**Background**

We rent machines to growers of greenhouse asparagus. Ripe spears must be cut every day, and pickers stoop for each one. We need an asparagus harvesting robot: a self-propelled machine that drives along an aisle, finds ripe spears in the beds on both sides, cuts them at the soil and lays them in a crate.

**Goals**

- Reach spears standing 0.6 to 0.85 m from the aisle's centreline, with soil level with the aisle.
- Hold each spear before cutting it. Stems are 12 to 18 mm thick and take up to 60 N to shear.
- Need no more than 10 s of motion per spear, recognition excluded.
- Pick up 0.1 kg at a time and carry 10 kg in the crate.
- Travel at 0.2 m/s, climb a 10° ramp loaded, and turn round in a 1.2 m headland.
- Run 8 hours on a charge at 25.2 V, by day or night, and send the grower messages.

**Constraints**

- Clear aisle width 450 mm. Length with crate at most 1,050 mm. Ground clearance at least 50 mm.
- Mass at most 75 kg without crop.
- Growers' vented crates measure 428 x 326 x 146 mm.
- Aisles have a white tape laid along them and radio tags in the ground.
- The aisle is soil, soft after watering. The air is humid; the machine meets drips and rain but is not hosed.
- One stop control must cut drive power, hold the machine on the ramp and leave whatever does the picking where it is.
- 40 machines a year.
- The maker is a farm-machinery builder with machining, fabrication and assembly, and outside suppliers for castings, mouldings, printed parts, electronics, springs, gears, heat treatment and finishing.

**Design reasoning**

**Two beds from one narrow aisle**

The machine weighs perhaps 70 kg and carries 10 kg, so I design the running gear for 785 N. Four tyres 50 mm wide with 50 mm contact patches would press wet soil at about 78 kPa. Two tracks with 44 mm blocks and 436 mm between the outer road wheels bring that to 20 kPa once the blocks have sunk in. Tracks it is, at 306 mm gauge, with a hull 240 mm wide between them.

Turning sets the drive torque. At a friction of 0.7, the scrubbing moment is 0.7 × 785 × 0.436 / 4 = 60 N m, or 196 N at each track. The 25-tooth sprocket has a pitch radius of 50.7 mm, so that asks 9.9 N m. The ramp asks only 136 N from both tracks, before rolling drag. A 150 W hypoid gearmotor gives 24 N m and 300°/s, which is 0.265 m/s. Its surplus is for soil piling up beside the tracks. It has a hollow shaft, so the drive shaft plugs in from outside, and an outboard 6004 bearing carries the chain's pull.

For the picking motion I first consider a straight slide across the hull. A beam no longer than the 450 mm aisle, with 100 mm kept in its guide, ends 575 mm from the centreline. Reaching 850 mm would need telescoping rails close to the soil. Two arms, one a side, would double the joints. One folding arm on a central turntable serves both beds and the crate.

Its shoulder stands 370 mm up and 20 mm from the slew axis. With links of 465 and 475 mm and the hand level, it reaches 940 mm at the floor. It slews 138° each way from the crate; the sector over the nose is not needed. A 32:40 belt turns the servo 345° over that travel, so its single-turn encoder never repeats. The stretched arm has about 0.6 kg m² of inertia; reaching 139°/s in half a second takes 3 N m, against 6.1 rated.

**An arm too heavy for its servo**

At full reach I estimate 0.5 kg at 0.23 m from the shoulder, 0.45 kg at 0.56 m and 0.6 kg at 0.82 m: 8.4 N m. The 42 mm servo is rated at 5.1. A counterweight 150 mm behind the axis would weigh 5.7 kg, and the slew would have to swing it. Two extension springs do the work instead, from posts 179 mm above the axis to pins 56 mm out on the yoke. With the upper arm 80° from upright, each is stretched 72 mm and pulls 75 N at a 56 mm lever, which makes 8.4 N m for the pair. Their lever shrinks as the arm rises, much as the weight's does.

Two smaller springs balance the elbow, from horns that carry on past its axis. I estimate the remaining imbalance at no more than 1.5 N m at either joint over the picking range, still to be measured.

Both links are 25 mm square aluminium tube with a 1.5 mm wall. The shoulder's 15 N m peak on top of the springs' 8.4 puts 22 MPa into the plain tube (23,400 / 1,042 mm³) and 34 MPa across the 13 mm vent at its foot. The vent's notch and the softened weld beside it must still be worked out for fatigue. The cable runs inside. Yoke and horns are bent aluminium welded to the upper tube. A milled sleeve joins the forearm to the elbow servo, because play there is multiplied at the hand. Three small servos make pitch, yaw and roll. Pitch sees about 0.5 kg at 0.1 m plus the spear at 0.175 m: 0.66 N m, against 0.8 rated.

**Grip first, then cut**

A separate gripper and knife would need two drives at the end of the arm. I put a foam pad and a blade on each of two geared fingers: as they close, the foam takes the spear before the edges meet. The edges are hooked, to draw the stem in. A 60 N cut 25 mm from the pivots takes 1.5 N m a finger, 3 N m together. The 12:60 gearing brings this to 0.6 N m at the servo, which is rated 0.8.

The fingers are printed nylon, but half the torque crosses between them at a 10 mm radius: 150 N. Nylon teeth over the full 9.2 mm height would see about 43 MPa, near the material's strength. Hardened steel gears 6 mm wide therefore sit in the fingers and carry the cut.

**Forty machines, wet houses**

At this volume I want no moulds or press tools. Hull, covers and tray are laser-cut, bent steel, powder coated, with weld nuts where the sheet is too thin to thread. That asks for straight bends and relieved corners, which I fill with sealant where rain could enter. Small covers, fingers and the wrist's sleeve and cradles are laser-sintered PA12, which allows hollow shapes with cable openings. Wheels are turned acetal, each on two sealed bearings behind a lip seal. Shafts are turned stainless.

Chain tracks, servos, slewing ring, cameras, computer and battery are bought. A line camera looks through the floor and the tag reader hangs below it. Two posts each carry two depth cameras, a colour camera and a work light. A modem sends the messages.

The arm's cable makes a 3.5-turn spiral under the slew hub to absorb the turning, then passes up through it. At the elbow the jacket ends in a clip and six thin cores cross in a loop; outside the wrist, slack loops follow pitch, yaw and roll.

Assembly starts with the welded tub: axles, gearmotors and electronics, then drive shafts, wheels and tracks. The endless track slips on with its idler run back and pressing roller off. The upper housing follows with its slew unit, then the arm from shoulder to hand, with its springs last. Lid, nose, sensor heads, rear deck and tray close the machine. The battery lifts out through a hatch behind the turret. The nose unbolts, and the rear deck slides out once crate and tray are off.

**What holds against the brief**

- Reach 0.6 to 0.85 m: met. The far end is 0.94 m; at 0.6 m the wrist pitches 92° of its 100°.
- Stems 12 to 18 mm, held before the cut: to be tested on spears.
- Cutting 60 N: to be tested. With the stem 25 mm from the pivots it takes 0.6 of the servo's 0.8 N m, before friction and pad squeeze; further out it takes more.
- Motion under 10 s: two 100° shoulder strokes, two quarter slews and two full finger strokes add up to 7 s at rated speeds. To be tested with acceleration.
- Loads of 0.1 and 10 kg: I estimate 4.1 N m at the shoulder and 2.1 at the elbow as the worst while picking and carrying, inside their ratings. To be tested. Raised and stretched out, away from its work, the elbow passes its rated 2.5 N m, so software must not park it there. The crate's 10 kg: met. Even if it all hung with the crate from the ends of the cheeks' 44 mm tails, they would see 106 × 44 / (2 × 200 mm³) = 12 MPa, and the steel yields at 235.
- Speed: met, 0.265 m/s against 0.2. Ramp: met on torque, 136 / 2 × 0.0507 = 3.4 of 24 N m a track before rolling drag; whether wet soil gives the friction of tan 10° = 0.18 is to be tested.
- Headland 1.2 m: the turning circle is 0.97 m with the arm drawn in; track slip is to be tested.
- Eight hours: 25.2 V × 40 Ah = 1,008 Wh allows 126 W on average. Electronics take about 50. To be tested.
- Night work and messages: lights and modem are fitted; to be tested in the house.
- Aisle 450 mm: met, 400 mm over the tensioners. Length: met, 930 of 1,050 mm. Clearance: met on firm ground, 60 mm under the axles; missed where the 20 mm blocks sink in fully, which leaves 40 mm. The road wheels must grow from 100 to 120 mm, which leaves 60 − 10 = 50 mm under the axles even then; the track gets longer, guards and tensioners must be moved clear of the wheels, and the arm's reach must be worked out again from a shoulder 10 mm higher. Those 50 mm have nothing to spare, so how deep the tracks sink in watered soil must still be measured.
- Mass: not shown. About 70 kg is an estimate, too near the 75 kg limit to rely on, and brakes and larger wheels will add to it; the parts' masses must be added up.
- Crate: met, its foot is 312 mm wide where the tray's lips end, and they stand 320 mm apart. Line and tags: sensors fitted, guidance to be tested.
- Humid air, drips and rain: to be tested. The hull sheds water but is not tight; the nose has foam at its sides and foot but a plain lap on top, and the cable-tie slots are open. The lap needs a foam strip, the slots need plugs, and the arm's servos need a specified protection against water.
- Stop control: drive power is cut, and the track brakes need only 0.06 N m at each motor on the ramp, to be tested. Leaving the arm in place is missed. Shoulder and elbow have no brakes, so near the soil the arm stays or creeps, and a raised arm sinks, damped by its shorted motors. Both joints need spring-applied brakes that set when the power is cut, each sized for its worst imbalance in any pose with a spear in the hand; they add weight, so the balance springs must be worked out again. Whether the unpowered slew stops and stays put, on the ramp too, and the wrist holds the hand against its 0.66 N m is to be tested. The model below still has neither these brakes nor the larger road wheels, and it can't be released without both.

design.py (build123d, millimetres) builds the pieces and their assembly, and ends with product, the parts list, where each made piece names the folder of its shop programs. Part 1 of 6:

FILE: design.py
"""Tracked asparagus harvester with a spring-balanced six-axis arm and a grip-and-cut hand."""
import math
from collections import namedtuple
from functools import cache

from build123d import *


# ---------------------------------------------------------------- sizes
# x runs from the hull's crate end to its arm end. Sheet is bent to an inside radius of one thickness.
SIDES = (-1, 1)
CLEAR = {2: 2.2, 2.5: 2.7, 3: 3.4, 4: 4.5, 5: 5.5, 6: 6.6, 8: 9, 10: 10.5}  # clearance hole for each thread
COUNTERBORE = {2: 4.4, 3: 6, 5: 9.5}  # for socket heads
CRADLE_HOLE = 2.4  # ISO 273 medium for M2: a printed pattern strays further than a cut one
TAPPING_PILOT = 1.75  # for 2.2 screws in nylon
WELD_NUT = {4: (9, 3.5), 5: (10, 4), 6: (11, 5), 8: (14, 6.5)}  # DIN 929: across flats and height for each thread
NUT_HOLE, NUT_PILOT = {4: 6, 5: 7, 6: 8, 8: 10.5}, 0.6  # the hole that centres a weld nut, and how far its pilot goes in
Bush = namedtuple("Bush", "hole head bore length")
BUSH = Bush(12, 15, 8, 8)  # for the sonars' leads
CORNER_GAP = 0.4  # between two flanges at a box corner
EDGE_BREAK, LONG_EDGE, SLOT_EDGE = 0.3, 25, 5  # on the long cut edges of large sheet, and round the tub's tie slots
PRINT_PLAY = 0.2  # a side, round what a printed piece holds
SLIP, SEAT_GRIP = 0.02, 0.01  # off a shaft that slides in, and on to one that a bearing is pressed on
FOAM_T, FOAM_SQUEEZE = 10, 1 / 3  # foam seals and the battery's pad

# Hull
WALL, COVER = 3, 2  # sheet of the shell and of its covers
HALF = 120  # half the hull's width
FLOOR, DECK, SEAM, HATCH, TOP = 78, 215, 253, 280, 318  # heights above the ground
DECK_KNEE, DECK_SLOPE, DECK_END, RISER = 150, 9, 333, 342  # the rear deck slopes from its knee to a gutter at the foot of the riser
DECK_WINDOW, SCUPPER_X, SCUPPER_Z, DRAINS = (22, 310), 324, 180, (16, 383, 745)
HATCH_X, TOWER_X, FRONT, LIP_X, LIP_Z = 366, 585, 768, 779, 305.5  # the tower's lip laps over the nose
ANTENNA_AT, ANTENNA_D, ANTENNA_H, ANTENNA_STUD = (687, 290), 30, 4, 12
LEDGE, LEDGE_END = 22, 752  # flanges along the tub's rim
BULKHEAD_X, BULKHEAD_REACH = 756, 795
NOSE_X, NOSE_BACK, NOSE_TOP, NOSE_CHIN, PANEL_SLOPE = 821, 770, 273, 105, 35
LANYARD_Y, SOCKET_Y, LAMP_Y, ROCKER_Y, STOP_Y = -104, -81, -27, 0, 80  # across the panel
LID_X, LID_HALF, LID_RIM, LID_TOP = 385, 97, 118, 313
GASKET, GASKET_SQUEEZE = 2, 0.4
LID_SEAT, HATCH_FOOT = HATCH + GASKET - GASKET_SQUEEZE, SEAM + COVER + GASKET - GASKET_SQUEEZE
FRAME_DROP = GASKET - GASKET_SQUEEZE + COVER  # from the deck down to the underside of its frame
CHEEK_LOW, CHEEK_END, CHEEK_NOTCH = 113, 365, 233
TRAY_SLOPE, TRAY_BACK, TRAY_FRONT, TRAY_HALF, TRAY_LIP = 9, -168, 200, 162, 29
CRATE_L, CRATE_W, CRATE_H, CRATE_WALL, CRATE_BAND = 428, 326, 146, 2.5, 120
CRATE_RIBS, SLOT_PITCH, SLOT_ROWS = (77, 174), 9.7, (13, 29, 45, 68, 87, 106)
SONAR_Z, NOSE_SONAR_Z, SONAR_HALF, SONAR_PIVOT, SONAR_EYES = 187, 202, 36, 17, 26

# Running gear
TRACK_Y = 153  # middle of each track
WHEEL_D, WHEEL_W, WHEEL_RIM, WHEEL_CORE, ROLLER_WAIST = 100, 50, 7, 76.3, 82
GUIDE_W, GUIDE_D = 18, 92  # the groove that guides the chain, which is 17 over its pins
WHEEL_Y = TRACK_Y - WHEEL_W / 2
ROAD_X, ROAD_Z = (148, 286, 446, 584), 70
ROLLER, SPROCKET, SLOT = (411, 231), (67, 164), (666, 169)  # x, z of pressing roller, sprocket and the tensioner's datum
SLOT_SLOPE, IDLER_SHIFT = 11.5, 6.4  # the idler stands this far along its slot
Bearing = namedtuple("Bearing", "bore outside width land")
WHEEL_BEARING, SHAFT_BEARING = Bearing(15, 32, 9, 20.4), Bearing(20, 42, 12, 27)  # 6002-2RS and 6004
Circlip = namedtuple("Circlip", "groove slot thick lug width")
WHEEL_CLIP, SHAFT_CLIP = Circlip(14.3, 1.1, 1, 3.6, 2.2), Circlip(19, 1.3, 1.2, 4, 2.6)  # DIN 471
BEARING_IN, BEARING_SPAN, JOURNAL, AXLE_D = 8, 40, 43, 20  # from a wheel's open face to its first bearing, over its second, and to the axle's end; axle bar
WHEEL_SEAL_D, SEAL_LAND, SEAL_NOSE = 35, 6, 17.6  # a lip seal in the open face runs on the axle bar, whose end leads it on
CAP_D, CAP_H = 48, 8
CAP_BEAD, CAP_GROOVE, CAP_GROOVE_W, BEARING_GRIP = 0.4, 42.5, 2, 0.15  # the cap snaps in, the bearings are pressed in
AXLE_SCREW_Y, AXLE_FLAT = 90, HALF + 2
ROLLER_COLLAR, IDLER_COLLAR, ROLLER_STUD, IDLER_STUD = WHEEL_Y - HALF, 1.5, 15, 20
STUD_SOCKET, STUD_SOCKET_L, CHIP_ROOM = 5, 6, 2  # a hexagon key holds the axle while its nut is tightened
CHAIN_PITCH, CHAIN_LINKS, CHAIN_ROLLER, CHAIN_PLATE = 12.7, 126, 8.51, 11.8  # roller chain 08B-1
SPROCKET_TEETH, SPROCKET_HUB_Y, SPROCKET_HUB = 25, 143, 22
BLOCK_W, BLOCK_SIDE, BLOCK_H = 44, 12, 20  # rubber blocks of the track
TENSION_BACK, TENSION_RISER, TENSION_KNEE, TENSION_END, TENSION_HALF, TENSION_LIP = -165, -105, -72, 48, 20, 80
SLIDER_L, SLIDER_H, SLIDER_T, SLIDER_W = 80, 40, 6, 38  # a slice of stock angle, whose short leg takes the tension screw
TENSION_OUT = WHEEL_Y + WHEEL_W + IDLER_COLLAR + SLIDER_T - HALF
SLIDER_TAB, GUIDE_PIN_X, GUIDE_PIN_D, GUIDE_PIN_H, GUIDE_SPIGOT, GUIDE_GRIP = -64, -34, 13.5, 9, 8, 0.05  # the guide pin is pressed into the slider
GUARD_Y, GUARD_WEB, GUARD_FOOT = 171, 150, 4
GEARBOX_W, GEARBOX_PCD, GEARBOX_PILOT, GEARBOX_FOOT, MOTOR_DROP = 76, 70, 36, (28, -40), 30
SHAFT_START, SHAFT_COLLAR = 60, 25
SHAFT_END = SPROCKET_HUB_Y + SPROCKET_HUB - 0.5  # the end screw clamps the hub, not the shaft
Key = namedtuple("Key", "width high length depth z square", defaults=[False])  # DIN 6885 A, or B with square ends: the depth of its seat, and its middle along the shaft
GEARMOTOR_KEY, SPROCKET_KEY = Key(6, 6, 32, 3.5, 90), Key(6, 6, SPROCKET_HUB, 3.5, SHAFT_END - SPROCKET_HUB / 2, True)  # 45 MPa in the sprocket at the rated 24 N m
HOUSING_D, HOUSING_PILOT, HOUSING_FLANGE, HOUSING_L, SEAL_D, SEAL_W = 84, 52, 6, 21, 40, 7

# Slew drive
SLEW_X = 656
CUP_D, CUP_FLOOR, CUP_TOP, DECK_HOLE = 120, 3, 331, 78
RING_BORE, RING_D, RING_RACE, RING_INNER_PCD, RING_OUTER_PCD, RING_BALL = 50, 110, 80, 64, 97, 5
DOUBLER = 6
HUB_FLANGE, HUB_SPIGOT, HUB_SHAFT, HUB_SHOULDER, HUB_BORE = 76, 25, 28, 38, 16
ARM_CABLE, COIL_R, COIL_PITCH, COIL_TURNS, CLIP_T, CLIP_REACH = 10, 33, 12, 3.5, 1.2, 13  # the arm's spiral cable and its clip
SLEW_SWING, DOWEL_D, DOWEL_L, DOWEL_REACH, DOWEL_GRIP = 138, 6, 12, 24, 0.02  # degrees from the crate to each stop; the dowel that meets them
BELT_PITCH, BELT_W, BIG_TEETH, SMALL_TEETH, BELT_SPAN = 5, 15, 40, 32, 69.7  # HTD 5M; from stop to stop the servo turns 345 degrees, so its encoder tells every angle apart
PULLEY_Z, PULLEY_L, PULLEY_HUB = 272, 28, 8
HUB_KEY, STUB_KEY = Key(8, 7, 20, 4, PULLEY_Z + PULLEY_L / 2), Key(4, 4, 20, 2.5, PULLEY_Z + PULLEY_L / 2)
SLEW_SERVO_FACE, STUB_D, STUB_FLANGE, STUB_SHOULDER = 260, 12, 4.5, 15
STUB_BEARING, STUB_PLATE_T, BRACKET_HALF, BRACKET_FLANGE, BRACKET_ENDS = Bearing(10, 22, 6, 13.7), 8, 33, 23, (-24, 26)  # 6900
STUB_PLATE_Z = TOP - WALL - DOUBLER - STUB_PLATE_T
STUB_SEAT_Z = STUB_PLATE_Z + (STUB_PLATE_T - STUB_BEARING.width) / 2

# Servos
BIG_SIDE, BIG_L, BIG_CAP, BIG_HORN, BIG_HORN_H, BIG_PCD = 42, 84, 7, 28, 4, 22
BIG_ROWS, BIG_STATIONS = 16, (-31, -16, 16, 31)  # M3 holes in its four sides
HORN_PILOT, HORN_PILOT_L = 8, 2  # the recess in its horn
Servo = namedtuple("Servo", "nose tail width depth horn thread stations rows")
ELBOW_SERVO = Servo(13, 41, 32, 36, 22, 2.5, (-18, -34), 12)
WRIST_SERVO = Servo(11.25, 35.25, 28.5, 34, 20.5, 2, (-4, -28), 6)
HORN_H, HORN_PCD = 2, 16  # horn and idler disc of both
FACE_HOLE, END_HOLE = (-32, 11), (8, 6)  # M2.5 holes in a wrist servo's faces and tail

# Arm
PLATE_Z, PLATE_T, PLATE_L, PLATE_W = 333, 8, 130, 148
PLATE_TOP = PLATE_Z + PLATE_T
SHOULDER_X, SHOULDER_Z = 20, 370
FOOT_L, FOOT_W, FOOT_SCREW_X, FOOT_COUNTERBORE = 72, 10, 30, 5.5
CHEEK_Y, CHEEK_T, CHEEK_TOP, CHEEK_HALF = 52, 5, 384, 45  # turret cheeks
POST_Y, POST_HALF, POST_FLANGE, POST_LOW, POST_TOP, POST_PIN_Z = 90, 28, 80.5, 358, 564, 549
TUBE, TUBE_WALL, TUBE_VENT = 25, 1.5, 13
TUBE_X, YOKE_Z, YOKE_HALF, YOKE_PIN, UPPER_TUBE_END, UPPER_ARM = -15, 66, 15.5, (-6, 56), 390, 465
GUSSET_H, GUSSET_TOE, GUSSET_DROP, YOKE_BOLT_Y = 59, 4, 2, 33
GUIDE_HOLE, GUIDE_BORE, GUIDE_T = 16, 13, 4  # a guide under the yoke leads the cable, plug and all, into the tube
HORN_T, HORN_FOOT, HORN_JOGGLE, HORN_PIN, HORN_LEAN = 2.5, 378, 30, 100, 32  # the elbow's horns step out from the tube at the joggle's angle
HORN_KNEE, HORN_RAKE, HORN_BACK, HORN_FLANGE = 408, 19, 156, 9  # the flanged back edge: its start, its angle to the tube, and its length
PLUG_T, PLUG_L, TONGUE_X, TONGUE_T = 2, 12, TUBE_X - 8.5, 6  # the tubes' plugs; the upper arm's has a tongue for the cable's clip
ELBOW_CABLE, ELBOW_CLIP_Z, ELBOW_CLIP_W, ELBOW_CLIP_REACH, CORE_D = 8, 399, 8, 9, 2
FOREARM, FORE_TUBE, SLEEVE_L, SLEEVE_WALL, CROSSBAR = 475, (60, 425), 40, 3, (68, 7)
SLEEVE_SHELF, SLEEVE_STEP, SLEEVE_PLAY, EAR_ENDS, EAR_HEIGHTS = 28, 54, 0.05, (56, 80), (-3, 16)  # elbow sleeve
SLEEVE_PIN_D, SLEEVE_PIN_L, SLEEVE_PIN_XS, SLEEVE_PIN_Z, CROSSBAR_L = 3, 30, (68, 96), -7, 65  # two spring pins leave the forearm's tube no play
CRADLE_T, CRADLE_END, YAW_DROP = 4, -27.5, 9
COVER_HALF = WRIST_SERVO.width / 2 + 2
PORT_X, PORT_W = CRADLE_END + 9, 13  # in a servo cover, for two leads side by side
BRACKET_BASE = 32
YAW_X = BRACKET_BASE + WRIST_SERVO.tail
HORN_FACE = WRIST_SERVO.depth / 2 + HORN_H
ROLL_DROP = YAW_DROP + HORN_FACE + CRADLE_T + WRIST_SERVO.tail
GRIP_X = HORN_FACE + CRADLE_T + WRIST_SERVO.tail
PIN_D, PIN_L, PIN_GROOVE, PIN_GROOVE_D, PIN_GROOVE_W = 12, 24, 20.5, 7, 3.15  # spring pins
Spring = namedtuple("Spring", "outer wire coils free")
SHOULDER_SPRING, ELBOW_SPRING = Spring(20, 2.2, 35, 109), Spring(18, 1.5, 31, 79)  # stretched in every pose; they balance the arm where it cuts

# Hand
Gear = namedtuple("Gear", "module teeth backlash shift", defaults=[0])
FINGER_GEAR = Gear(1.25, 16, 0.2)
JAW_GEAR, JAW_W, JAW_FLAT, JAW_PCD, JAW_PIN_D = FINGER_GEAR._replace(backlash=0.06), 6, 4.5, 11, 3  # steel gears under the fingers' thinner teeth carry the cut
JAW_ROOM = 0.6  # under a jaw gear in its finger, for the scatter of plate and print
JAW_PIN_TOPS, JAW_PIN_LENGTHS = (17, 22.5), (6, 12)  # spring pins, right and left
PINION_GEAR, SECTOR_GEAR, GEAR_W = Gear(0.8, 12, 0.05, 0.3), Gear(0.8, 60, 0.05, -0.3), 5
SECTOR_SPAN, SECTOR_HUB, GEAR_PLAY = 66, 8.5, 0.03  # degrees of teeth; radius of its hub; of a gear on its pin
SPLINE_D, SPLINE_TEETH, SPLINE_L = 5.9, 25, 4  # the grip servo's output
GRIP_RATIO, GRIP_SWING = PINION_GEAR.teeth / SECTOR_GEAR.teeth, 42
PIVOT_Y = FINGER_GEAR.module * FINGER_GEAR.teeth / 2
PIVOT_X = GRIP_X + math.sqrt((PINION_GEAR.module * (PINION_GEAR.teeth + SECTOR_GEAR.teeth) / 2) ** 2 - PIVOT_Y**2)
PIVOT_D, PIVOT_LOW, PIVOT_LENGTHS, PIVOT_HEAD, PIVOT_SCREW_L = 4, -24.3, (45, 48), (8, 3), 12  # the pins slide into the knuckle, and a set screw locks each
WAVE_FREE = 1  # the left pin's head squeezes a wave washer to 0.7, which holds the blades together
KNUCKLE_H, KNUCKLE_SCREW_X, KNUCKLE_ROWS, SPEAR_STOP = 15, 74, 4, 10  # its nose keeps a spear between the edges
FINGER_TOP, FINGER_LOW, FINGER_FACE, FINGER_BACK, FINGER_TIP, FINGER_PLAY = 17.5, -22, 6.5, 12.5, 36, 0.8
JAW_Z, SECTOR_Z, PINION_Z, PINION_W = KNUCKLE_H / 2 + FINGER_PLAY, FINGER_TOP + 0.5, FINGER_TOP, GEAR_W + 1
PAD_FROM, PAD_L, PAD_H, PAD_T, PAD_RAKE = 12, 20, 38, 20, 11  # soft open-cell foam: 15 kPa at half its thickness; toed in, the pads meet a spear ahead of the edges
BLADE_T, BLADE_GAP, BLADE_EDGE, BLADE_BEVEL, BLADE_LAND, BLADE_SCREWS = 1, 0.04, -12, 20, 0.05, ((9, 6.5), (25, 10.2))  # shut, the edges have crossed by 4
HOOK_X, HOOK_R, HOOK_TIP = 15, 25, (35.5, -22)  # each edge curves in like a sickle, so that the two close round a spear and draw it in
TIP_LEAD, TIP_ANGLE = 3, 6  # the points are eased where they cross
TIP_EASE = TIP_LEAD * math.tan(math.radians(TIP_ANGLE))
HOOD_WALL, HOOD_TAB = 1.2, 3  # the hood over pinion and sector
TOOL_X = PIVOT_X + PAD_FROM + PAD_L / 2

# Sensor heads
HEAD_AT, HEAD_TURN = (739, 162), 37
HEAD_HALF, HEAD_BACK, HEAD_LOW, HEAD_TOP, EAR_Y, EAR_T, EAR_TOP = 38, 27.5, 334, 474, 46, 4, 510
DEPTH_W, DEPTH_H, DEPTH_T, DEPTH_X, DEPTH_Z, TOE_IN = 31, 104, 18, 16.8, 417, 15
EYE_Z, EYE_CASE, EYE_BOARD_Y, EYE_HOLES = 497, 40, 22, 28  # colour camera
LIGHT_Z = 350
MAST_X, MAST_W, MAST_D, MAST_LOW, MAST_TOP = 761, 26, 20, 116, 385
HARNESS_Z, HARNESS_WAY = 301, (11, 22)  # the opening in a mast passes a USB-A grip of 16 x 8 beside the other leads
HARNESS_LEADS = ((3.5, -3, 0), (3.5, 3, 0), (3.5, -3, -6), (2, 3, -6))  # three USB leads and the light's pair: across, and x and z from the opening's middle
NOTCH_X, NOTCH_HALF, GROMMET_T, GROMMET_GRIP = MAST_X - 8, 10.7, 5, 0.4  # a rubber plate fills the tower's notch behind each mast and grips each lead

# Inside the hull
BATTERY_X, BATTERY_L, BATTERY_W, BATTERY_PLAY = 469, 150, 150, 1  # it lifts out behind the turret's sweep
COMPUTER_X, MODEM_X, DRIVER_X, READER_X, LINE_CAMERA_X, FUSE_BLOCK_X = 330, 255, 148, 211, 65, 569
CAMERA_NOSE, WINDOW_D, WINDOW_T, READER_BOSS = 28, 25, 2, 20  # the line camera looks through the floor; the reader's lead rises through it in a moulded boss
CAMERA_HOLE, READER_HOLE = CAMERA_NOSE + 1, READER_BOSS + 2  # the smaller passes a USB-A grip
O_RING_BORE, O_RING_CORD, O_RING_DEPTH, O_RING_WIDTH = 32, 2, 1.5, 2.7  # seals each of the two on the floor
BATTERY_TOP, STRAP_X = HATCH - FOAM_T * (1 - FOAM_SQUEEZE), BATTERY_X - 30
SHELF_X, SHELF_L, SHELF_W, SHELF_T, BUFFER_H, BUFFER_STUD = 672, 160, 172, 6, 15, 10  # board plate
SHELF_Z = FLOOR + WALL + BUFFER_H
SHELF_TOP = SHELF_Z + SHELF_T
BOARD_AT, BOARD_L, BOARD_W, BOARD_T, BOARD_INSET, STANDOFF_H = (660, -38), 100, 76, 1.6, 5, 8
CONVERTER_AT, CONTACTOR_AT, FUSE_AT = (650, 42), (724, 36), (730, -34)

SLEW, SHOULDER, ELBOW, PITCH, YAW, OPENING = -118, 67, -25.5, -44.5, 4, 11


# ---------------------------------------------------------------- places
# A screw's place has its origin under the head, and z points out of the work.
def polar(radius, angle):
    return radius * math.cos(math.radians(angle)), radius * math.sin(math.radians(angle))


def facing(point, way, x=None):
    return Location(Plane(point, x_dir=x, z_dir=way))


def pairs(xs, y):
    return [(x, side * y) for x in xs for side in SIDES]


def circle_of(pcd, count, start=45):
    return [polar(pcd / 2, start + k * 360 / count) for k in range(count)]


def on_top(points, z):
    return [Pos(x, y, z) for x, y in points]


def underneath(points, z):
    return [facing((x, y, z), (0, 0, -1)) for x, y in points]


def on_sides(points, y, way=1):
    """Places (x, z) on both sides, which look outward or, with way -1, inward."""
    return [facing((x, side * y, z), (0, side * way, 0), (1, 0, 0)) for side in SIDES for x, z in points]


def within(frames, places):
    return [frame * place for frame in (frames if isinstance(frames, list) else [frames]) for place in places]


def behind(places, depth):
    """Where screws come out of work of that thickness."""
    return within(places, underneath([(0, 0)], -depth))


def both_faces(points, z):
    return on_top(points, z) + underneath(points, -z)


def big_side_holes():
    return [Rot(0, 0, turn) * facing((BIG_SIDE / 2, row, z), (1, 0, 0)) for turn in (0, 90, 180, 270) for row in (-BIG_ROWS, BIG_ROWS) for z in BIG_STATIONS]


def servo_side_holes(servo, stations, y):
    return on_sides([(x, side * servo.rows) for x in stations for side in SIDES], y)


def servo_face_holes(z):
    return both_faces(pairs([FACE_HOLE[0]], FACE_HOLE[1]), z)


def servo_end_holes(x):
    return [facing((x, y, z), (-1, 0, 0)) for y, z in pairs((-END_HOLE[0], END_HOLE[0]), END_HOLE[1])]


# Hull
TRAY = Pos(123, 0, 241.5) * Rot(0, TRAY_SLOPE, 0)  # on the tray's upper face, a little behind its middle
PANEL = Pos(NOSE_X, 0, NOSE_TOP) * Rot(0, PANEL_SLOPE, 0) * Pos(-33, 0, 0)
SOCKET, LAMP, ROCKER, STOP = [PANEL * Pos(0, y, 0) for y in (SOCKET_Y, LAMP_Y, ROCKER_Y, STOP_Y)]
PLUG, LANYARD_SCREW = facing((NOSE_X, 0, 125), (1, 0, 0)), PANEL * Pos(-8, LANYARD_Y, 0)
ANTENNAS = on_sides([ANTENNA_AT], HALF)
DECK_FALL = Pos(DECK_KNEE, 0, DECK) * Rot(0, DECK_SLOPE, 0)  # the underside of the deck's slope
DECK_SCREWS = on_top(pairs((20, 130), 106), DECK + COVER) + within(DECK_FALL, on_top(pairs((76, 173), 106) + [(173, 0)], COVER))
HATCH_BOLTS = on_top(pairs([354], 106), HATCH_FOOT + WALL)
TOWER_BOLTS = on_top(pairs([743], 100), TOP)
LID_SCREWS = on_top(pairs((407, 559), 109), LID_SEAT + COVER)
LID_TAB_Z = 297.5
LID_BOLTS = [facing((TOWER_X - COVER, side * 109, LID_TAB_Z), (-1, 0, 0)) for side in SIDES]
NOSE_BOLTS = on_sides([(785, 268), (785, 130)], HALF - WALL + COVER)
CHEEK_BOLTS = on_sides([(354, 226), (354, 125)], HALF + WALL)
TRAY_SCREWS = on_top(pairs((-140, 170), 107), 0)
SONARS = [facing((0, 0, SONAR_Z), (-1, 0, 0), (0, -1, 0)), facing((NOSE_X, 0, NOSE_SONAR_Z), (1, 0, 0), (0, 1, 0))]
SONAR_SCREWS = on_top([(-20, 0), (20, 0)], COVER)
SONAR_BOLTS = [facing((side * (SONAR_HALF + COVER), 0, SONAR_PIVOT), (side, 0, 0)) for side in SIDES]
SONAR_BACK, SONAR_BOARD_Z, SONAR_HIGH, SONAR_ROOM = 6, 17, 14, (25, 11.5)  # half the case's height, and half the room for its module
SONAR_BACK_SCREWS = [facing((side * 9, SONAR_HIGH, SONAR_BACK + 3.5), (0, 1, 0)) for side in SIDES]
SONAR_BOARD_SCREWS = underneath([(-21, -8), (21, 8)], SONAR_BOARD_Z - BOARD_T)

# Running gear: z of a wheel's or axle's place runs from the collar through the wheel
SLOT_WAY = (math.cos(math.radians(SLOT_SLOPE)), 0, math.sin(math.radians(SLOT_SLOPE)))
IDLER = (SLOT[0] + IDLER_SHIFT * SLOT_WAY[0], SLOT[1] + IDLER_SHIFT * SLOT_WAY[2])
TENSIONERS = [facing((SLOT[0], side * HALF, SLOT[1]), (0, side, 0), SLOT_WAY) for side in SIDES]
SLIDERS = [place * Pos(IDLER_SHIFT, 0, 0) for place in TENSIONERS]
SLIDER_HEEL = facing((SLIDER_TAB, 0, TENSION_OUT), (0, 1, 0), (1, 0, 0))
SLIDER_HOLES = [facing((x - SLIDER_TAB, 0, 0), (0, -1, 0)) for x in (0, GUIDE_PIN_X)]  # for idler axle and guide pin
ROAD_WHEELS = on_sides([(x, ROAD_Z) for x in ROAD_X], WHEEL_Y)
IDLERS = on_sides([IDLER], WHEEL_Y + WHEEL_W, -1)
ROLLERS = on_sides([ROLLER], WHEEL_Y)
WHEELS = ROAD_WHEELS + IDLERS + ROLLERS
WHEEL_BEARINGS = within(WHEELS, [Pos(0, 0, BEARING_IN), Pos(0, 0, BEARING_SPAN - WHEEL_BEARING.width)])
AXLE_NUTS = on_sides([ROLLER], HALF - WALL, -1) + within(SLIDERS, [Pos(0, 0, TENSION_OUT + WALL)])
AXLE_SCREWS = on_top(pairs(ROAD_X, AXLE_SCREW_Y), FLOOR + WALL)
TENSIONER_BOLTS = on_top(pairs((-148, -125), 10), WALL)
TENSION_LINE = facing((TENSION_RISER, 0, TRACK_Y - HALF), (-1, 0, 0))  # the screw's axis, on the riser's inner face
DRIVES = [facing((SPROCKET[0], 0, SPROCKET[1]), (0, side, 0), (-1, 0, 0)) for side in SIDES]  # z counts from the hull's middle
GEARMOTORS = [Pos(SPROCKET[0], side * (HALF - WALL - GEARBOX_W / 2), SPROCKET[1]) for side in SIDES]
HOUSING_SCREWS = on_top(circle_of(GEARBOX_PCD, 4), HALF + WALL + HOUSING_FLANGE)
GEARBOX_FEET = [(side * GEARBOX_FOOT[0], GEARBOX_FOOT[1]) for side in SIDES]
GEARMOTOR_SCREWS = on_sides([(SPROCKET[0] + x, SPROCKET[1] + z) for x, z in GEARBOX_FEET], HALF)
GUARD_BOLTS = on_sides([(166, 172), (166, 133)], HALF + WALL + GUARD_FOOT)

# Arm: each frame has its origin on its joint's axis
TURRET = Pos(SLEW_X, 0, 0) * Rot(0, 0, SLEW)
UPPER = TURRET * Pos(SHOULDER_X, 0, SHOULDER_Z) * Rot(0, SHOULDER, 0)
FORE = UPPER * Pos(TUBE_X, 0, UPPER_ARM) * Rot(0, ELBOW, 0)
WRIST = FORE * Pos(FOREARM, 0, 0) * Rot(0, PITCH, 0)
SWIVEL = WRIST * Pos(YAW_X, 0, 0) * Rot(0, 0, YAW)
HAND = SWIVEL * Pos(0, 0, -ROLL_DROP)
FINGERS = [HAND * Pos(PIVOT_X, side * PIVOT_Y, 0) * Rot(0, 0, side * OPENING) for side in SIDES]  # right, left
ACROSS, DOWNWARD = facing((0, 0, 0), (0, 1, 0), (1, 0, 0)), facing((0, 0, 0), (0, 0, -1), (1, 0, 0))
FORWARD = facing((0, 0, 0), (1, 0, 0), (0, 0, -1))
SLEW_AXIS, PULLEY_AXIS = Pos(SLEW_X, 0, 0), Pos(SLEW_X + BELT_SPAN, 0, 0)
SLEW_SERVO = PULLEY_AXIS * Pos(0, 0, SLEW_SERVO_FACE - BIG_L / 2)
SHOULDER_SERVO = TURRET * Pos(SHOULDER_X, 0, SHOULDER_Z) * ACROSS
ELBOW_CASE = ACROSS * Rot(0, 0, 180)  # its tail points along the forearm
PITCH_CASE = Pos(FOREARM, 0, 0) * ACROSS
YAW_CASE = Pos(YAW_X, 0, -YAW_DROP) * DOWNWARD
GRIP_CASE = Pos(GRIP_X, 0, 0) * DOWNWARD
ROLL_CASE = Pos(0, 0, -ROLL_DROP) * FORWARD
CRADLES = [SWIVEL * ROLL_CASE, HAND * GRIP_CASE]
COVERS = [WRIST * YAW_CASE, SWIVEL * ROLL_CASE]
MESH = math.degrees(math.atan2(PIVOT_Y, PIVOT_X - GRIP_X))  # from the pinion to the left finger's pivot
PINION = HAND * Pos(GRIP_X, 0, 0) * Rot(0, 0, MESH + (180 - (OPENING + 180 - MESH) * SECTOR_GEAR.teeth) / PINION_GEAR.teeth)
JAW_GEARS = [finger * Rot(0, 0, turn) for finger, turn in zip(FINGERS, (180, 0))]
JAW_PINS = [polar(JAW_PCD / 2, angle) for angle in (0, 180, 260)]  # uneven, so that a gear fits one way up only
RING_COUNTERBORE = CUP_TOP - 6
RING_SCREWS = on_top(circle_of(RING_OUTER_PCD, 8, 22.5), RING_COUNTERBORE)
PLATE_SCREWS = on_top(circle_of(RING_INNER_PCD, 8, 0), PLATE_TOP - 5.5)
SERVO_BRACKET_SCREWS = underneath(pairs((-14, 16), BRACKET_HALF + 14), STUB_PLATE_Z - WALL)
STUB_PLATE_SCREWS = underneath(pairs([1], BRACKET_HALF + 14), STUB_PLATE_Z - WALL)
STOP_DOWEL = facing((DOWEL_REACH - DOWEL_L, 0, TOP - WALL - DOUBLER / 2), (1, 0, 0))
CLIP = SLEW_SERVO * facing((-BIG_SIDE / 2, -BIG_ROWS, BIG_STATIONS[0] - CLIP_REACH), (-1, 0, 0), (0, 0, 1))
CLIP_SCREW = Pos(CLIP_REACH, 0, 2 * CLIP_T)
BIG_FACE_HOLES = pairs((-BIG_ROWS, BIG_ROWS), BIG_ROWS)
SLEW_SERVO_SCREWS = on_top(BIG_FACE_HOLES, SLEW_SERVO_FACE + WALL)
STUB_Z = SLEW_SERVO_FACE + BIG_HORN_H
STUB_SCREWS = on_top(circle_of(BIG_PCD, 4), STUB_Z + STUB_FLANGE)
FEET = on_top(pairs([SHOULDER_X], BIG_STATIONS[-1]), PLATE_TOP)
FOOT_H = SHOULDER_Z - BIG_SIDE / 2 - PLATE_TOP
FOOT_SCREWS = on_top([(-FOOT_SCREW_X, 0), (FOOT_SCREW_X, 0)], FOOT_H)
FOOT_SERVO_SCREWS = underneath([(-BIG_ROWS, 0), (BIG_ROWS, 0)], FOOT_COUNTERBORE)
TURRET_SIDES = [Pos(SHOULDER_X, 0, 0) * Rot(0, 0, turn) for turn in (180, 0)]
TURRET_CHEEK_BOLTS = on_top([(-18, 68), (18, 68)], PLATE_TOP + CHEEK_T)
POST_BOLTS = on_sides([(-37, 371), (37, 371)], CHEEK_Y + CHEEK_T + WALL)[2:]
YOKE_Y = BIG_L / 2 + BIG_HORN_H
YOKE_SCREWS = on_sides(circle_of(BIG_PCD, 4), YOKE_Y + WALL)
YOKE_BOLTS = on_top(pairs([TUBE_X], YOKE_BOLT_Y), YOKE_Z + WALL)
GUSSETS = [facing((TUBE_X + end * (TUBE - WALL) / 2, side * TUBE / 2, YOKE_Z + WALL), (0, 0, 1), (0, side, 0)) for side in SIDES for end in SIDES]
HORN_Y = ELBOW_SERVO.depth / 2 + HORN_H
HORN_SCREWS = on_sides([(TUBE_X + x, UPPER_ARM + z) for x, z in circle_of(HORN_PCD, 4)], HORN_Y + HORN_T)
PLUG_SCREWS = on_sides([(TUBE_X, (HORN_FOOT + UPPER_TUBE_END) / 2)], TUBE / 2 + HORN_T)
ELBOW_CLIP = facing((TONGUE_X, 0, ELBOW_CLIP_Z), (1, 0, 0), (0, 1, 0))
ELBOW_CLIP_SCREW = ELBOW_CLIP * Pos(ELBOW_CLIP_REACH, 0, 2 * CLIP_T)
HORN_PIN_AT = polar(HORN_PIN, 90 + HORN_LEAN)
POST_PINS = on_sides([(SHOULDER_X, POST_PIN_Z)], POST_Y, -1)
YOKE_PINS = on_sides([YOKE_PIN], YOKE_Y + WALL)
HORN_PINS = on_sides([(TUBE_X + HORN_PIN_AT[0], UPPER_ARM + HORN_PIN_AT[1])], HORN_Y + HORN_T)
CROSSBAR_PINS = on_sides([CROSSBAR], HORN_Y + HORN_T)
SPRING_PINS = within(TURRET, POST_PINS) + within(UPPER, YOKE_PINS + HORN_PINS) + within(FORE, CROSSBAR_PINS)
SLEEVE_HALF = TUBE / 2 + SLEEVE_WALL
SLEEVE_BOLT = on_sides([(FORE_TUBE[1] - 13, -5)], SLEEVE_HALF - 1)[0]  # at the wrist; its head is sunk
SLEEVE_PINS = on_sides([(x, SLEEVE_PIN_Z) for x in SLEEVE_PIN_XS], SLEEVE_HALF)[:2]
ELBOW_SERVO_SCREWS = servo_side_holes(ELBOW_SERVO, ELBOW_SERVO.stations[1:], ELBOW_SERVO.width / 2 + SLEEVE_WALL)[:2] + servo_end_holes(-ELBOW_SERVO.tail - SLEEVE_WALL)
HOOD_SCREWS = servo_side_holes(ELBOW_SERVO, ELBOW_SERVO.stations[:1], ELBOW_SERVO.width / 2 + COVER)[2:]
PITCH_SERVO_SCREWS = servo_face_holes(WRIST_SERVO.depth / 2 + SLEEVE_WALL)
TONGUE_SCREWS = servo_side_holes(WRIST_SERVO, WRIST_SERVO.stations[1:], COVER_HALF)[:1]
BRACKET_SCREWS = on_sides(circle_of(HORN_PCD, 8), HORN_FACE + WALL)
YAW_SERVO_SCREWS = servo_end_holes(-WRIST_SERVO.tail - WALL)
CRADLE_SCREWS = [facing((-WRIST_SERVO.tail - 2.2, y, z), (1, 0, 0)) for y, z in circle_of(HORN_PCD, 4)]
CRADLE_FACE_SCREWS = servo_face_holes(HORN_FACE)
COVER_SCREWS = servo_side_holes(WRIST_SERVO, WRIST_SERVO.stations[:1], COVER_HALF) + servo_side_holes(WRIST_SERVO, WRIST_SERVO.stations[1:], COVER_HALF)[::2]
GEAR_HOOD_SCREWS = on_top(pairs([GRIP_X + FACE_HOLE[0]], FACE_HOLE[1]), HORN_FACE + HOOD_TAB)
HAND_PLATE_HOLES = pairs([GRIP_X + WRIST_SERVO.stations[0]], WRIST_SERVO.rows) + pairs([KNUCKLE_SCREW_X], KNUCKLE_ROWS)
HAND_PLATE_SCREWS = on_sides(HAND_PLATE_HOLES, WRIST_SERVO.width / 2 + BLADE_T)
FINGER_SOLES = (FINGER_LOW - BLADE_T - BLADE_GAP, FINGER_LOW)  # the right blade passes under the left
PAD_SEATS = [Pos(PAD_FROM + PAD_L / 2, side * (FINGER_FACE - PAD_T / 2), 0) * Rot(0, 0, -side * PAD_RAKE) for side in SIDES]
PIVOTS = on_top(pairs([PIVOT_X], PIVOT_Y), PIVOT_LOW)
PIVOT_SCREWS = [facing((PIVOT_X - (PIVOT_D - SLIP) / 2 - PIVOT_SCREW_L, side * PIVOT_Y, 0), (-1, 0, 0)) for side in SIDES]
BLADES = [finger * Pos(0, 0, sole) for finger, sole in zip(FINGERS, FINGER_SOLES)]

# Sensor heads: x to the right, y to the back
HEADS = [Pos(HEAD_AT[0], side * HEAD_AT[1], 0) * Rot(0, 0, turn) for side, turn in ((-1, -HEAD_TURN), (1, 180 + HEAD_TURN))]
DEPTH_CAMERAS = [Pos(side * DEPTH_X, 4, DEPTH_Z) * Rot(0, 0, -side * TOE_IN) for side in SIDES]
DEPTH_BOLTS = [camera * facing((side * (DEPTH_W / 2 + COVER), 7, 0), (side, 0, 0)) for camera, side in zip(DEPTH_CAMERAS, SIDES)]
HEAD_BOLTS = [facing((side * 26, HEAD_BACK - COVER, LIGHT_Z), (0, -1, 0)) for side in SIDES]
EYE_BOLTS = [facing((side * 28, EAR_Y - EAR_T, EYE_Z), (0, -1, 0)) for side in SIDES]
EYE_SCREWS = [facing((side * EYE_HOLES / 2, EYE_BOARD_Y + BOARD_T, EYE_Z + side * EYE_HOLES / 2), (0, 1, 0)) for side in SIDES]
EYE_BACK_SCREWS = [facing((side * EYE_CASE / 2, EAR_Y - 8, EYE_Z + z), (side, 0, 0)) for side in SIDES for z in (-13.5, 13.5)]
LIGHT = facing((0, HEAD_BACK - COVER, LIGHT_Z), (0, -1, 0))
MAST_BOLTS = on_sides([(MAST_X, 282), (MAST_X, 132)], HALF + COVER)
GROMMETS = [Pos(MAST_X, side * (HALF - GROMMET_T / 2), HARNESS_Z) for side in SIDES]

# Inside the hull: units with a 2 mm foot flange, and the holes in it about their middles
Unit = namedtuple("Unit", "place size holes")
UNITS = {
    "Computer": Unit(Pos(COMPUTER_X, 0, FLOOR + WALL), (90, 140, 52), pairs((-42, 42), 77)),
    "Modem": Unit(Pos(MODEM_X, 0, FLOOR + WALL), (44, 50, 26), pairs([0], 32)),
    "Track driver": Unit(Pos(DRIVER_X, 0, FLOOR + WALL), (62, 66, 28), pairs((-38, 38), 25)),
    "Line camera": Unit(Pos(LINE_CAMERA_X, 0, FLOOR + WALL), (44, 38, 36), pairs([0], 25)),
    "Tag reader": Unit(Pos(READER_X, 0, FLOOR) * DOWNWARD, (42, 56, 12), pairs([0], 35)),
    "Fuse block": Unit(Pos(FUSE_BLOCK_X, 0, FLOOR + WALL), (34, 110, 34), pairs([0], 62)),
    "Converter": Unit(Pos(*CONVERTER_AT, SHELF_TOP), (60, 64, 32), [(-37, 0), (37, 0)]),
    "Contactor": Unit(Pos(*CONTACTOR_AT, SHELF_TOP), (36, 36, 48), pairs([0], 25)),
    "Fuse holder": Unit(Pos(*FUSE_AT, SHELF_TOP), (22, 44, 22), pairs([0], 29)),
}
UNIT_SCREWS = {name: within(unit.place, on_top(unit.holes, COVER)) for name, unit in UNITS.items()}
FLOOR_UNITS, SHELF_UNITS = list(UNITS)[:6], list(UNITS)[6:]
SEALED_UNITS = ["Line camera", "Tag reader"]
BUFFERS = on_top(pairs((SHELF_X - 70, SHELF_X + 70), 78), FLOOR + WALL)
SHELF_STUDS = within(BUFFERS, [Pos(0, 0, BUFFER_H + SHELF_T)])
BOARD = Pos(*BOARD_AT, SHELF_TOP + STANDOFF_H)
BOARD_HOLES = pairs((BOARD_INSET - BOARD_L / 2, 0, BOARD_L / 2 - BOARD_INSET), BOARD_W / 2 - BOARD_INSET)
BOARD_PLUGS = {  # the middle of each keyed socket on the board
    "supply": (42, -18), "switch": (42, -4), "stop": (42, 9), "contactor": (42, 20), "lamp": (32, 31), "lights": (20, 31), "servo bus": (-16, 31),
    "rear sonar": (-42, 18), "computer": (-42, -4), "tracks": (-29, -31), "brakes": (-12, -31), "front sonar": (16, -31),
}
STANDOFFS = within(BOARD, on_top(BOARD_HOLES, -STANDOFF_H))
STRAP_SCREWS = on_top(pairs([STRAP_X], 87), HATCH + WALL)
FLOOR_NUTS = [place for name in FLOOR_UNITS for place in UNIT_SCREWS[name]]  # on clinched studs, which leave the floor shut and smooth

# Sheet carries its threads in weld nuts: for each thread, the pieces and the places of their nuts
WELD_NUTS = {
    4: [("Deck frame-1", behind(DECK_SCREWS, COVER + FRAME_DROP)), ("Tub-1", behind(within(SONARS[0], SONAR_SCREWS), COVER + WALL)), ("Hatch plate-1", behind(STRAP_SCREWS, 2 * WALL)),
        ("Nose-1", behind(within(SONARS[1], SONAR_SCREWS), 2 * COVER)), *[(name, behind(within(TRAY, TRAY_SCREWS[k::2]), COVER + WALL)) for k, name in enumerate(("Right cheek-1", "Left cheek-1"))]],
    5: [("Tub-1", behind(HATCH_BOLTS, HATCH_FOOT - SEAM + 2 * WALL) + behind(GUARD_BOLTS, GUARD_FOOT + 2 * WALL) + behind(MAST_BOLTS[1::2], COVER + WALL)),
        ("Bulkhead-1", behind(NOSE_BOLTS, COVER + WALL) + behind(TOWER_BOLTS, 2 * WALL)), ("Tower-1", behind(LID_BOLTS + MAST_BOLTS[::2], COVER + WALL)),
        ("Hatch plate-1", behind(LID_SCREWS, LID_SEAT - HATCH + COVER + WALL)), *[(f"Head plate-{k + 1}", behind(within(head, HEAD_BOLTS), COVER + WALL)) for k, head in enumerate(HEADS)]],
    6: [("Tub-1", behind(CHEEK_BOLTS + within(TENSIONERS, TENSIONER_BOLTS), 2 * WALL))],
    8: [(f"Tensioner-{k + 1}", behind(place * TENSION_LINE, 0)) for k, place in enumerate(TENSIONERS)],
}


# ---------------------------------------------------------------- modelling helpers
def outline(points):
    """A face through the corners (u, v); a third number rounds that corner."""
    corners, turns = [Vector(*p[:2]) for p in points], []
    for k, point in enumerate(points):
        here, radius = corners[k], point[2] if len(point) > 2 else 0
        back, ahead = (corners[k - 1] - here).normalized(), (corners[(k + 1) % len(points)] - here).normalized()
        if radius:
            half = math.radians(back.get_angle(ahead)) / 2
            reach, inset = radius / math.tan(half), radius / math.sin(half) - radius
            turns.append((here + back * reach, here + (back + ahead).normalized() * inset, here + ahead * reach))
        else:
            turns.append((here,))
    edges = []
    for turn, following in zip(turns, turns[1:] + turns[:1]):
        if len(turn) > 1:
            edges.append(Edge.make_three_point_arc(*turn))
        if (following[0] - turn[-1]).length > 1e-6:
            edges.append(Edge.make_line(turn[-1], following[0]))
    return Face(Wire(edges))


def handed(points, side):
    """The same corners with u turned to the given side."""
    return [(side * p[0], *p[1:]) for p in points]


def rectangle(u0, u1, v0, v1, radius=0):
    return outline([(u0, v0, radius), (u1, v0, radius), (u1, v1, radius), (u0, v1, radius)])


def disc(radius, u=0, v=0):
    return Pos(u, v) * Face(Wire.make_circle(radius))


def strip(path, thick, side=1):
    """The section of bent sheet: the metal lies to the left of the path."""
    points = [Vector(*p) for p in path]
    lefts = [Vector(0, 0, 1).cross((b - a).normalized()) for a, b in zip(points, points[1:])]
    near, far = [path[0]], [tuple(points[0] + lefts[0] * thick)[:2]]
    for point, before, after in zip(points[1:], lefts, lefts[1:]):
        turns_left = before.cross(after).Z > 0
        inner = point + (before + after) * (thick / (1 + before.dot(after)))
        near.append((point.X, point.Y, thick * (2 if turns_left else 1)))
        far.append((inner.X, inner.Y, thick * (1 if turns_left else 2)))
    return outline(handed(near + [path[-1], tuple(points[-1] + lefts[-1] * thick)[:2]] + far[::-1], side))


def taut(circles):
    """A line drawn anticlockwise round circles (u, v, r): its heading as it reaches each, and how far it turns there. A negative r presses from outside."""
    runs = [math.atan2(b[1] - a[1], b[0] - a[0]) + math.asin((a[2] - b[2]) / math.dist(a[:2], b[:2])) for a, b in zip(circles, circles[1:] + circles[:1])]
    turns = [(runs[k] - runs[k - 1] + 1e-9) % math.tau - 1e-9 for k in range(len(runs))]
    return [(runs[k - 1], turn - math.tau * (circles[k][2] < 0)) for k, turn in enumerate(turns)]


def touching(circle, heading):
    return Vector(circle[0] + circle[2] * math.sin(heading), circle[1] - circle[2] * math.cos(heading))


def wrap(circles):
    """The face inside that line; r = 0 is a sharp corner."""
    edges = []
    for circle, following, (heading, turn) in zip(circles, circles[1:] + circles[:1], taut(circles)):
        if circle[2]:
            edges.append(Edge.make_three_point_arc(*[touching(circle, heading + turn * part) for part in (0, 0.5, 1)]))
        edges.append(Edge.make_line(touching(circle, heading + turn), touching(following, heading + turn)))
    return Face(Wire(edges))


def tip_radius(size):
    return size.module * (size.teeth / 2 + 1 + size.shift)


def gear(size, first=0):
    """An involute spur gear of 20 degrees, with a tooth at the angle first."""
    module, teeth, backlash, shift = size
    pitch, thick = module * teeth / 2, module * (math.pi / 2 + 2 * shift * math.tan(math.radians(20))) - backlash
    base, tip = pitch * math.cos(math.radians(20)), tip_radius(size)
    root = tip - 2.25 * module

    def half_tooth(radius):
        involute = [math.tan(a) - a for a in (math.radians(20), math.acos(min(base / radius, 1)))]
        return math.degrees(thick / (2 * pitch) + involute[0] - involute[1])

    edges, radii = [], (max(base, root + 0.1), pitch, tip)
    for k in range(teeth):
        middle = first + k * 360 / teeth
        rise, fall = [[polar(r, middle + way * half_tooth(r)) for r in (root, *radii)] for way in SIDES]
        edges += [Edge.make_line(*rise[:2]), Edge.make_three_point_arc(*rise[1:]), Edge.make_line(rise[-1], fall[-1])]
        edges += [Edge.make_three_point_arc(*fall[:0:-1]), Edge.make_line(*fall[1::-1]), Edge.make_line(fall[0], polar(root, middle + 360 / teeth - half_tooth(root)))]
    return Face(Wire(edges))


def push(face, plane, a, b, mode, at):
    place = at * Location(plane) * Pos(0, 0, min(a, b))
    extrude(place * face, amount=abs(b - a), dir=Plane(place).z_dir, mode=mode)


def along_x(face, a, b, mode=Mode.ADD, at=Pos()):
    """Extrudes a face drawn in (y, z) from x = a to b; likewise along_y for (x, z) and along_z for (x, y)."""
    push(face, Plane.YZ, a, b, mode, at)


def along_y(face, a, b, mode=Mode.ADD, at=Pos()):
    push(face, Plane.XZ, -a, -b, mode, at)


def along_z(face, a, b, mode=Mode.ADD, at=Pos()):
    push(face, Plane.XY, a, b, mode, at)


def block(xs, ys, zs, mode=Mode.ADD, at=Pos()):
    along_z(rectangle(*xs, *ys), *zs, mode, at)


def turned(profile, mode=Mode.ADD, at=Pos()):
    """Revolves corners (r, z) about z."""
    revolve(at * Location(Plane.XZ) * outline(profile), Axis(at.position, Plane(at).z_dir), mode=mode)

def boss(places, d, height, mode=Mode.ADD):
    with Locations(*places):
        Cylinder(d / 2, abs(height), align=(Align.CENTER, Align.CENTER, Align.MIN if height > 0 else Align.MAX), mode=mode)


def drill(places, d, depth):
    """Holes from each place into the work; a negative depth counterbores above it."""
    boss(places, d, -depth, Mode.SUBTRACT)


def hexagon(across, a, b, mode=Mode.ADD):
    along_z(outline(circle_of(across / math.cos(math.radians(30)), 6, 0)), a, b, mode)


def slot(u0, u1, width, v=0):
    return rectangle(u0, u1, v - width / 2, v + width / 2, width / 2)


def both(size):
    return -size, size


# ---------------------------------------------------------------- hull
def relief(thick):
    """How far a box corner is cut back: the bend and half a millimetre."""
    return 2 * thick + 0.5


def brushed(blank, exposed=lambda edge: edge.length > LONG_EDGE):
    """Sheet too large to tumble: its exposed cut edges are broken, with the rounds that they run into."""
    with BuildPart() as piece:
        add(blank)
        normals = {}
        for face in piece.faces():
            for edge in face.edges().filter_by(GeomType.LINE):
                normals.setdefault(edge, []).append(face.normal_at(edge @ 0.5))
        chamfer([edge for edge, pair in normals.items() if exposed(edge) and abs(pair[0].dot(pair[-1])) < 0.01], EDGE_BREAK)
    return piece.part


def deck_line(drop, end):
    """Corners (x, z) from the rear wall to x = end, so far under the deck."""
    slope = math.radians(DECK_SLOPE)
    return [(0, DECK - drop), (DECK_KNEE - drop * math.tan(slope / 2), DECK - drop), (end, DECK - (end - DECK_KNEE) * math.tan(slope) - drop / math.cos(slope))]


def tub_blank():
    inner, bend, notch, rim = HALF - WALL, 2 * WALL, relief(WALL), DECK - FRAME_DROP
    back, knee, foot = deck_line(FRAME_DROP, RISER)
    side = [(0, FLOOR), (FRONT, FLOOR), (FRONT, SEAM), (LEDGE_END + WALL, SEAM), (LEDGE_END + WALL, SEAM - 9, 1.4), (LEDGE_END, SEAM - 9, 1.4),
            (LEDGE_END, SEAM - bend), (RISER, SEAM - bend), (*foot, 2 * COVER), knee, back]
    with BuildPart() as tub:
        along_x(strip([(-HALF, SEAM), (-HALF, FLOOR), (HALF, FLOOR), (HALF, SEAM)], WALL), 0, FRONT)
        along_y(outline(side), -HALF, HALF, Mode.INTERSECT)
        block((0, notch), both(HALF), (FLOOR, FLOOR + notch), Mode.SUBTRACT)
        along_y(strip([(0, rim), (0, FLOOR), (10, FLOOR)], WALL), *both(HALF - notch))  # rear wall
        block((0, WALL), both(inner - CORNER_GAP), (FLOOR + notch, rim))
        for hand in SIDES:  # ledges
            along_x(strip([(HALF, SEAM - 10), (HALF, SEAM), (HALF - LEDGE, SEAM)], WALL, hand), RISER + COVER, LEDGE_END)
        for y in (-88, -45, 45, 88):  # slots for cable ties
            block((0, WALL), (y - 3, y + 3), (155, 161), Mode.SUBTRACT)
        drill(on_sides([SPROCKET], HALF), GEARBOX_PILOT, WALL)
        drill(on_sides([ROLLER], HALF), CLEAR[10], WALL)
        drill(within(DRIVES, HOUSING_SCREWS) + GEARMOTOR_SCREWS, CLEAR[6], 15)
        drill(AXLE_SCREWS, CLEAR[6], WALL)
        drill(on_top([(LINE_CAMERA_X, 0)], FLOOR + WALL), CAMERA_HOLE, WALL)
        drill(on_top([(READER_X, 0)], FLOOR + WALL), READER_HOLE, WALL)
        drill(SONARS[:1], BUSH.hole, WALL)  # cable hole
        drill(on_top([(x, 0) for x in DRAINS], FLOOR + WALL), 5, WALL)
        drill(CHEEK_BOLTS + within(TENSIONERS, TENSIONER_BOLTS), NUT_HOLE[6], 10)
        drill(HATCH_BOLTS + GUARD_BOLTS + MAST_BOLTS[1::2], NUT_HOLE[5], 10)
        drill(within(SONARS[0], SONAR_SCREWS), NUT_HOLE[4], 8)
        drill(FLOOR_NUTS, 4, COVER + WALL)
        drill(BUFFERS, CLEAR[4], WALL)
    return tub.part


def make_tub():
    seam = HALF - WALL - CORNER_GAP  # the rear wall's sides lie in sealant
    with BuildPart() as tub:
        add(brushed(tub_blank(), lambda edge: edge.length > SLOT_EDGE and not math.isclose(abs(edge.center().Y), seam)))
        holes = [wire.edge() for wire in tub.faces().sort_by(Axis.Z)[0].inner_wires()]
        chamfer([hole for hole in holes if round(hole.arc_center.Y) == 0], EDGE_BREAK)  # under the drains and the sensors' holes
    return tub.part


def corner_seams(thick, *corners):
    """Sealant in the bend relief and the gap of box corners, on both sides. A corner is its (x, y, z), the way into the box along x, and the z at which its gap ends."""
    notch = relief(thick)
    with BuildPart() as seams:
        for (x, y, z), way, end in corners:
            deep = z + math.copysign(notch, end - z)
            for hand in SIDES:
                with BuildPart() as plug:
                    along_x(outline(handed([(y, z, 2 * thick), (y, deep), (y - notch, deep), (y - notch, z)], hand)), x, x + way * notch)
                    along_y(outline([(x, z, 2 * thick), (x, deep), (x + way * notch, deep), (x + way * notch, z)]), *both(y), Mode.INTERSECT)
                if end != deep:
                    block((x, x + way * thick), (hand * (y - thick), hand * (y - thick - CORNER_GAP)), (deep, end))
    return seams.part


def make_tub_seams():
    return corner_seams(WALL, ((0, HALF, FLOOR), 1, DECK - FRAME_DROP))


def make_bulkhead():
    inner, web, low, high = HALF - WALL, HALF - 3 * WALL, FLOOR + WALL, TOP - WALL
    with BuildPart() as bulkhead:
        along_x(rectangle(-web, web, low, high - 2 * WALL), BULKHEAD_X, BULKHEAD_X + WALL)
        along_x(rectangle(-97, 97, 104, 284, 12), BULKHEAD_X, BULKHEAD_X + WALL, Mode.SUBTRACT)
        wing = strip([(BULKHEAD_REACH, inner), (BULKHEAD_X, inner), (BULKHEAD_X, web - 1)], WALL)  # takes the nose
        for face in (wing, wing.mirror(Plane.XZ)):
            along_z(face, 141, 275.5)
            along_z(face & rectangle(FRONT + 2, BULKHEAD_REACH, *both(HALF)), 118, 141)
        for hand in SIDES:
            along_y(strip([(BULKHEAD_X + WALL, high - 10), (BULKHEAD_X + WALL, high), (733, high)], WALL), hand * 88, hand * web)  # takes the tower
            along_x(rectangle(hand * 100, hand * HALF, HARNESS_Z - 18, HARNESS_Z + 3, 3), BULKHEAD_X, BULKHEAD_X + WALL, Mode.SUBTRACT)  # way for a head's harness
        drill(NOSE_BOLTS + TOWER_BOLTS, NUT_HOLE[5], 10)
    return bulkhead.part


def make_battery_tray():
    long, wide = BATTERY_L / 2 + BATTERY_PLAY + COVER, BATTERY_W / 2 + BATTERY_PLAY + COVER
    with BuildPart() as tray:
        along_x(strip([(-wide, 30), (-wide, 0), (wide, 0), (wide, 30)], COVER), *both(long - 8))
        along_y(strip([(-long, 30), (-long, 0), (long, 0), (long, 30)], COVER), *both(wide - 8))
        drill(on_top(pairs((-50, 50), 35), COVER), 12, COVER)  # plug welds
    return tray.part


def make_battery_strap():
    with BuildPart() as strap:
        along_z(rectangle(STRAP_X - 15, STRAP_X + 15, -94, 94, 4), HATCH, HATCH + WALL)
        drill(STRAP_SCREWS, CLEAR[4], WALL)
    return strap.part


def make_battery_pad():
    with BuildPart() as pad:
        block((STRAP_X - 13, STRAP_X + 13), both(BATTERY_W / 2 - 8), (HATCH - FOAM_T, HATCH))
    return pad.part


def make_deck_frame():  # welded all round to the tub's rim, so that its gutter holds water
    with BuildPart() as frame:
        along_y(strip(deck_line(FRAME_DROP, RISER) + [(RISER, SEAM), (HATCH_X - 1, SEAM)], COVER), *both(HALF - 0.5))
        for at, ends in ((Pos(0, 0, DECK), (DECK_WINDOW[0], DECK_KNEE + 20)), (DECK_FALL, (-20, DECK_WINDOW[1] - DECK_KNEE))):
            along_z(rectangle(*ends, *both(HALF - LEDGE), 3), -10, 10, Mode.SUBTRACT, at)
        drill(DECK_SCREWS, NUT_HOLE[4], 8)
        drill(HATCH_BOLTS, CLEAR[6], 8)
    return frame.part


def make_deck_gasket():
    with BuildPart() as gasket:
        along_y(strip(deck_line(FRAME_DROP - COVER, DECK_END - 1), GASKET), *both(HALF - 2))
        block((DECK_WINDOW[0] - 1, DECK_WINDOW[1]), both(HALF - LEDGE + 1), (FLOOR, SEAM), Mode.SUBTRACT)
        drill(DECK_SCREWS, CLEAR[4], 8)
    return gasket.part


def make_rear_deck():
    with BuildPart() as deck:  # it slides out backward, between the cheeks
        along_y(strip(deck_line(0, DECK_END), COVER), *both(HALF - 0.5))
        drill(DECK_SCREWS, CLEAR[4], COVER)
    return deck.part
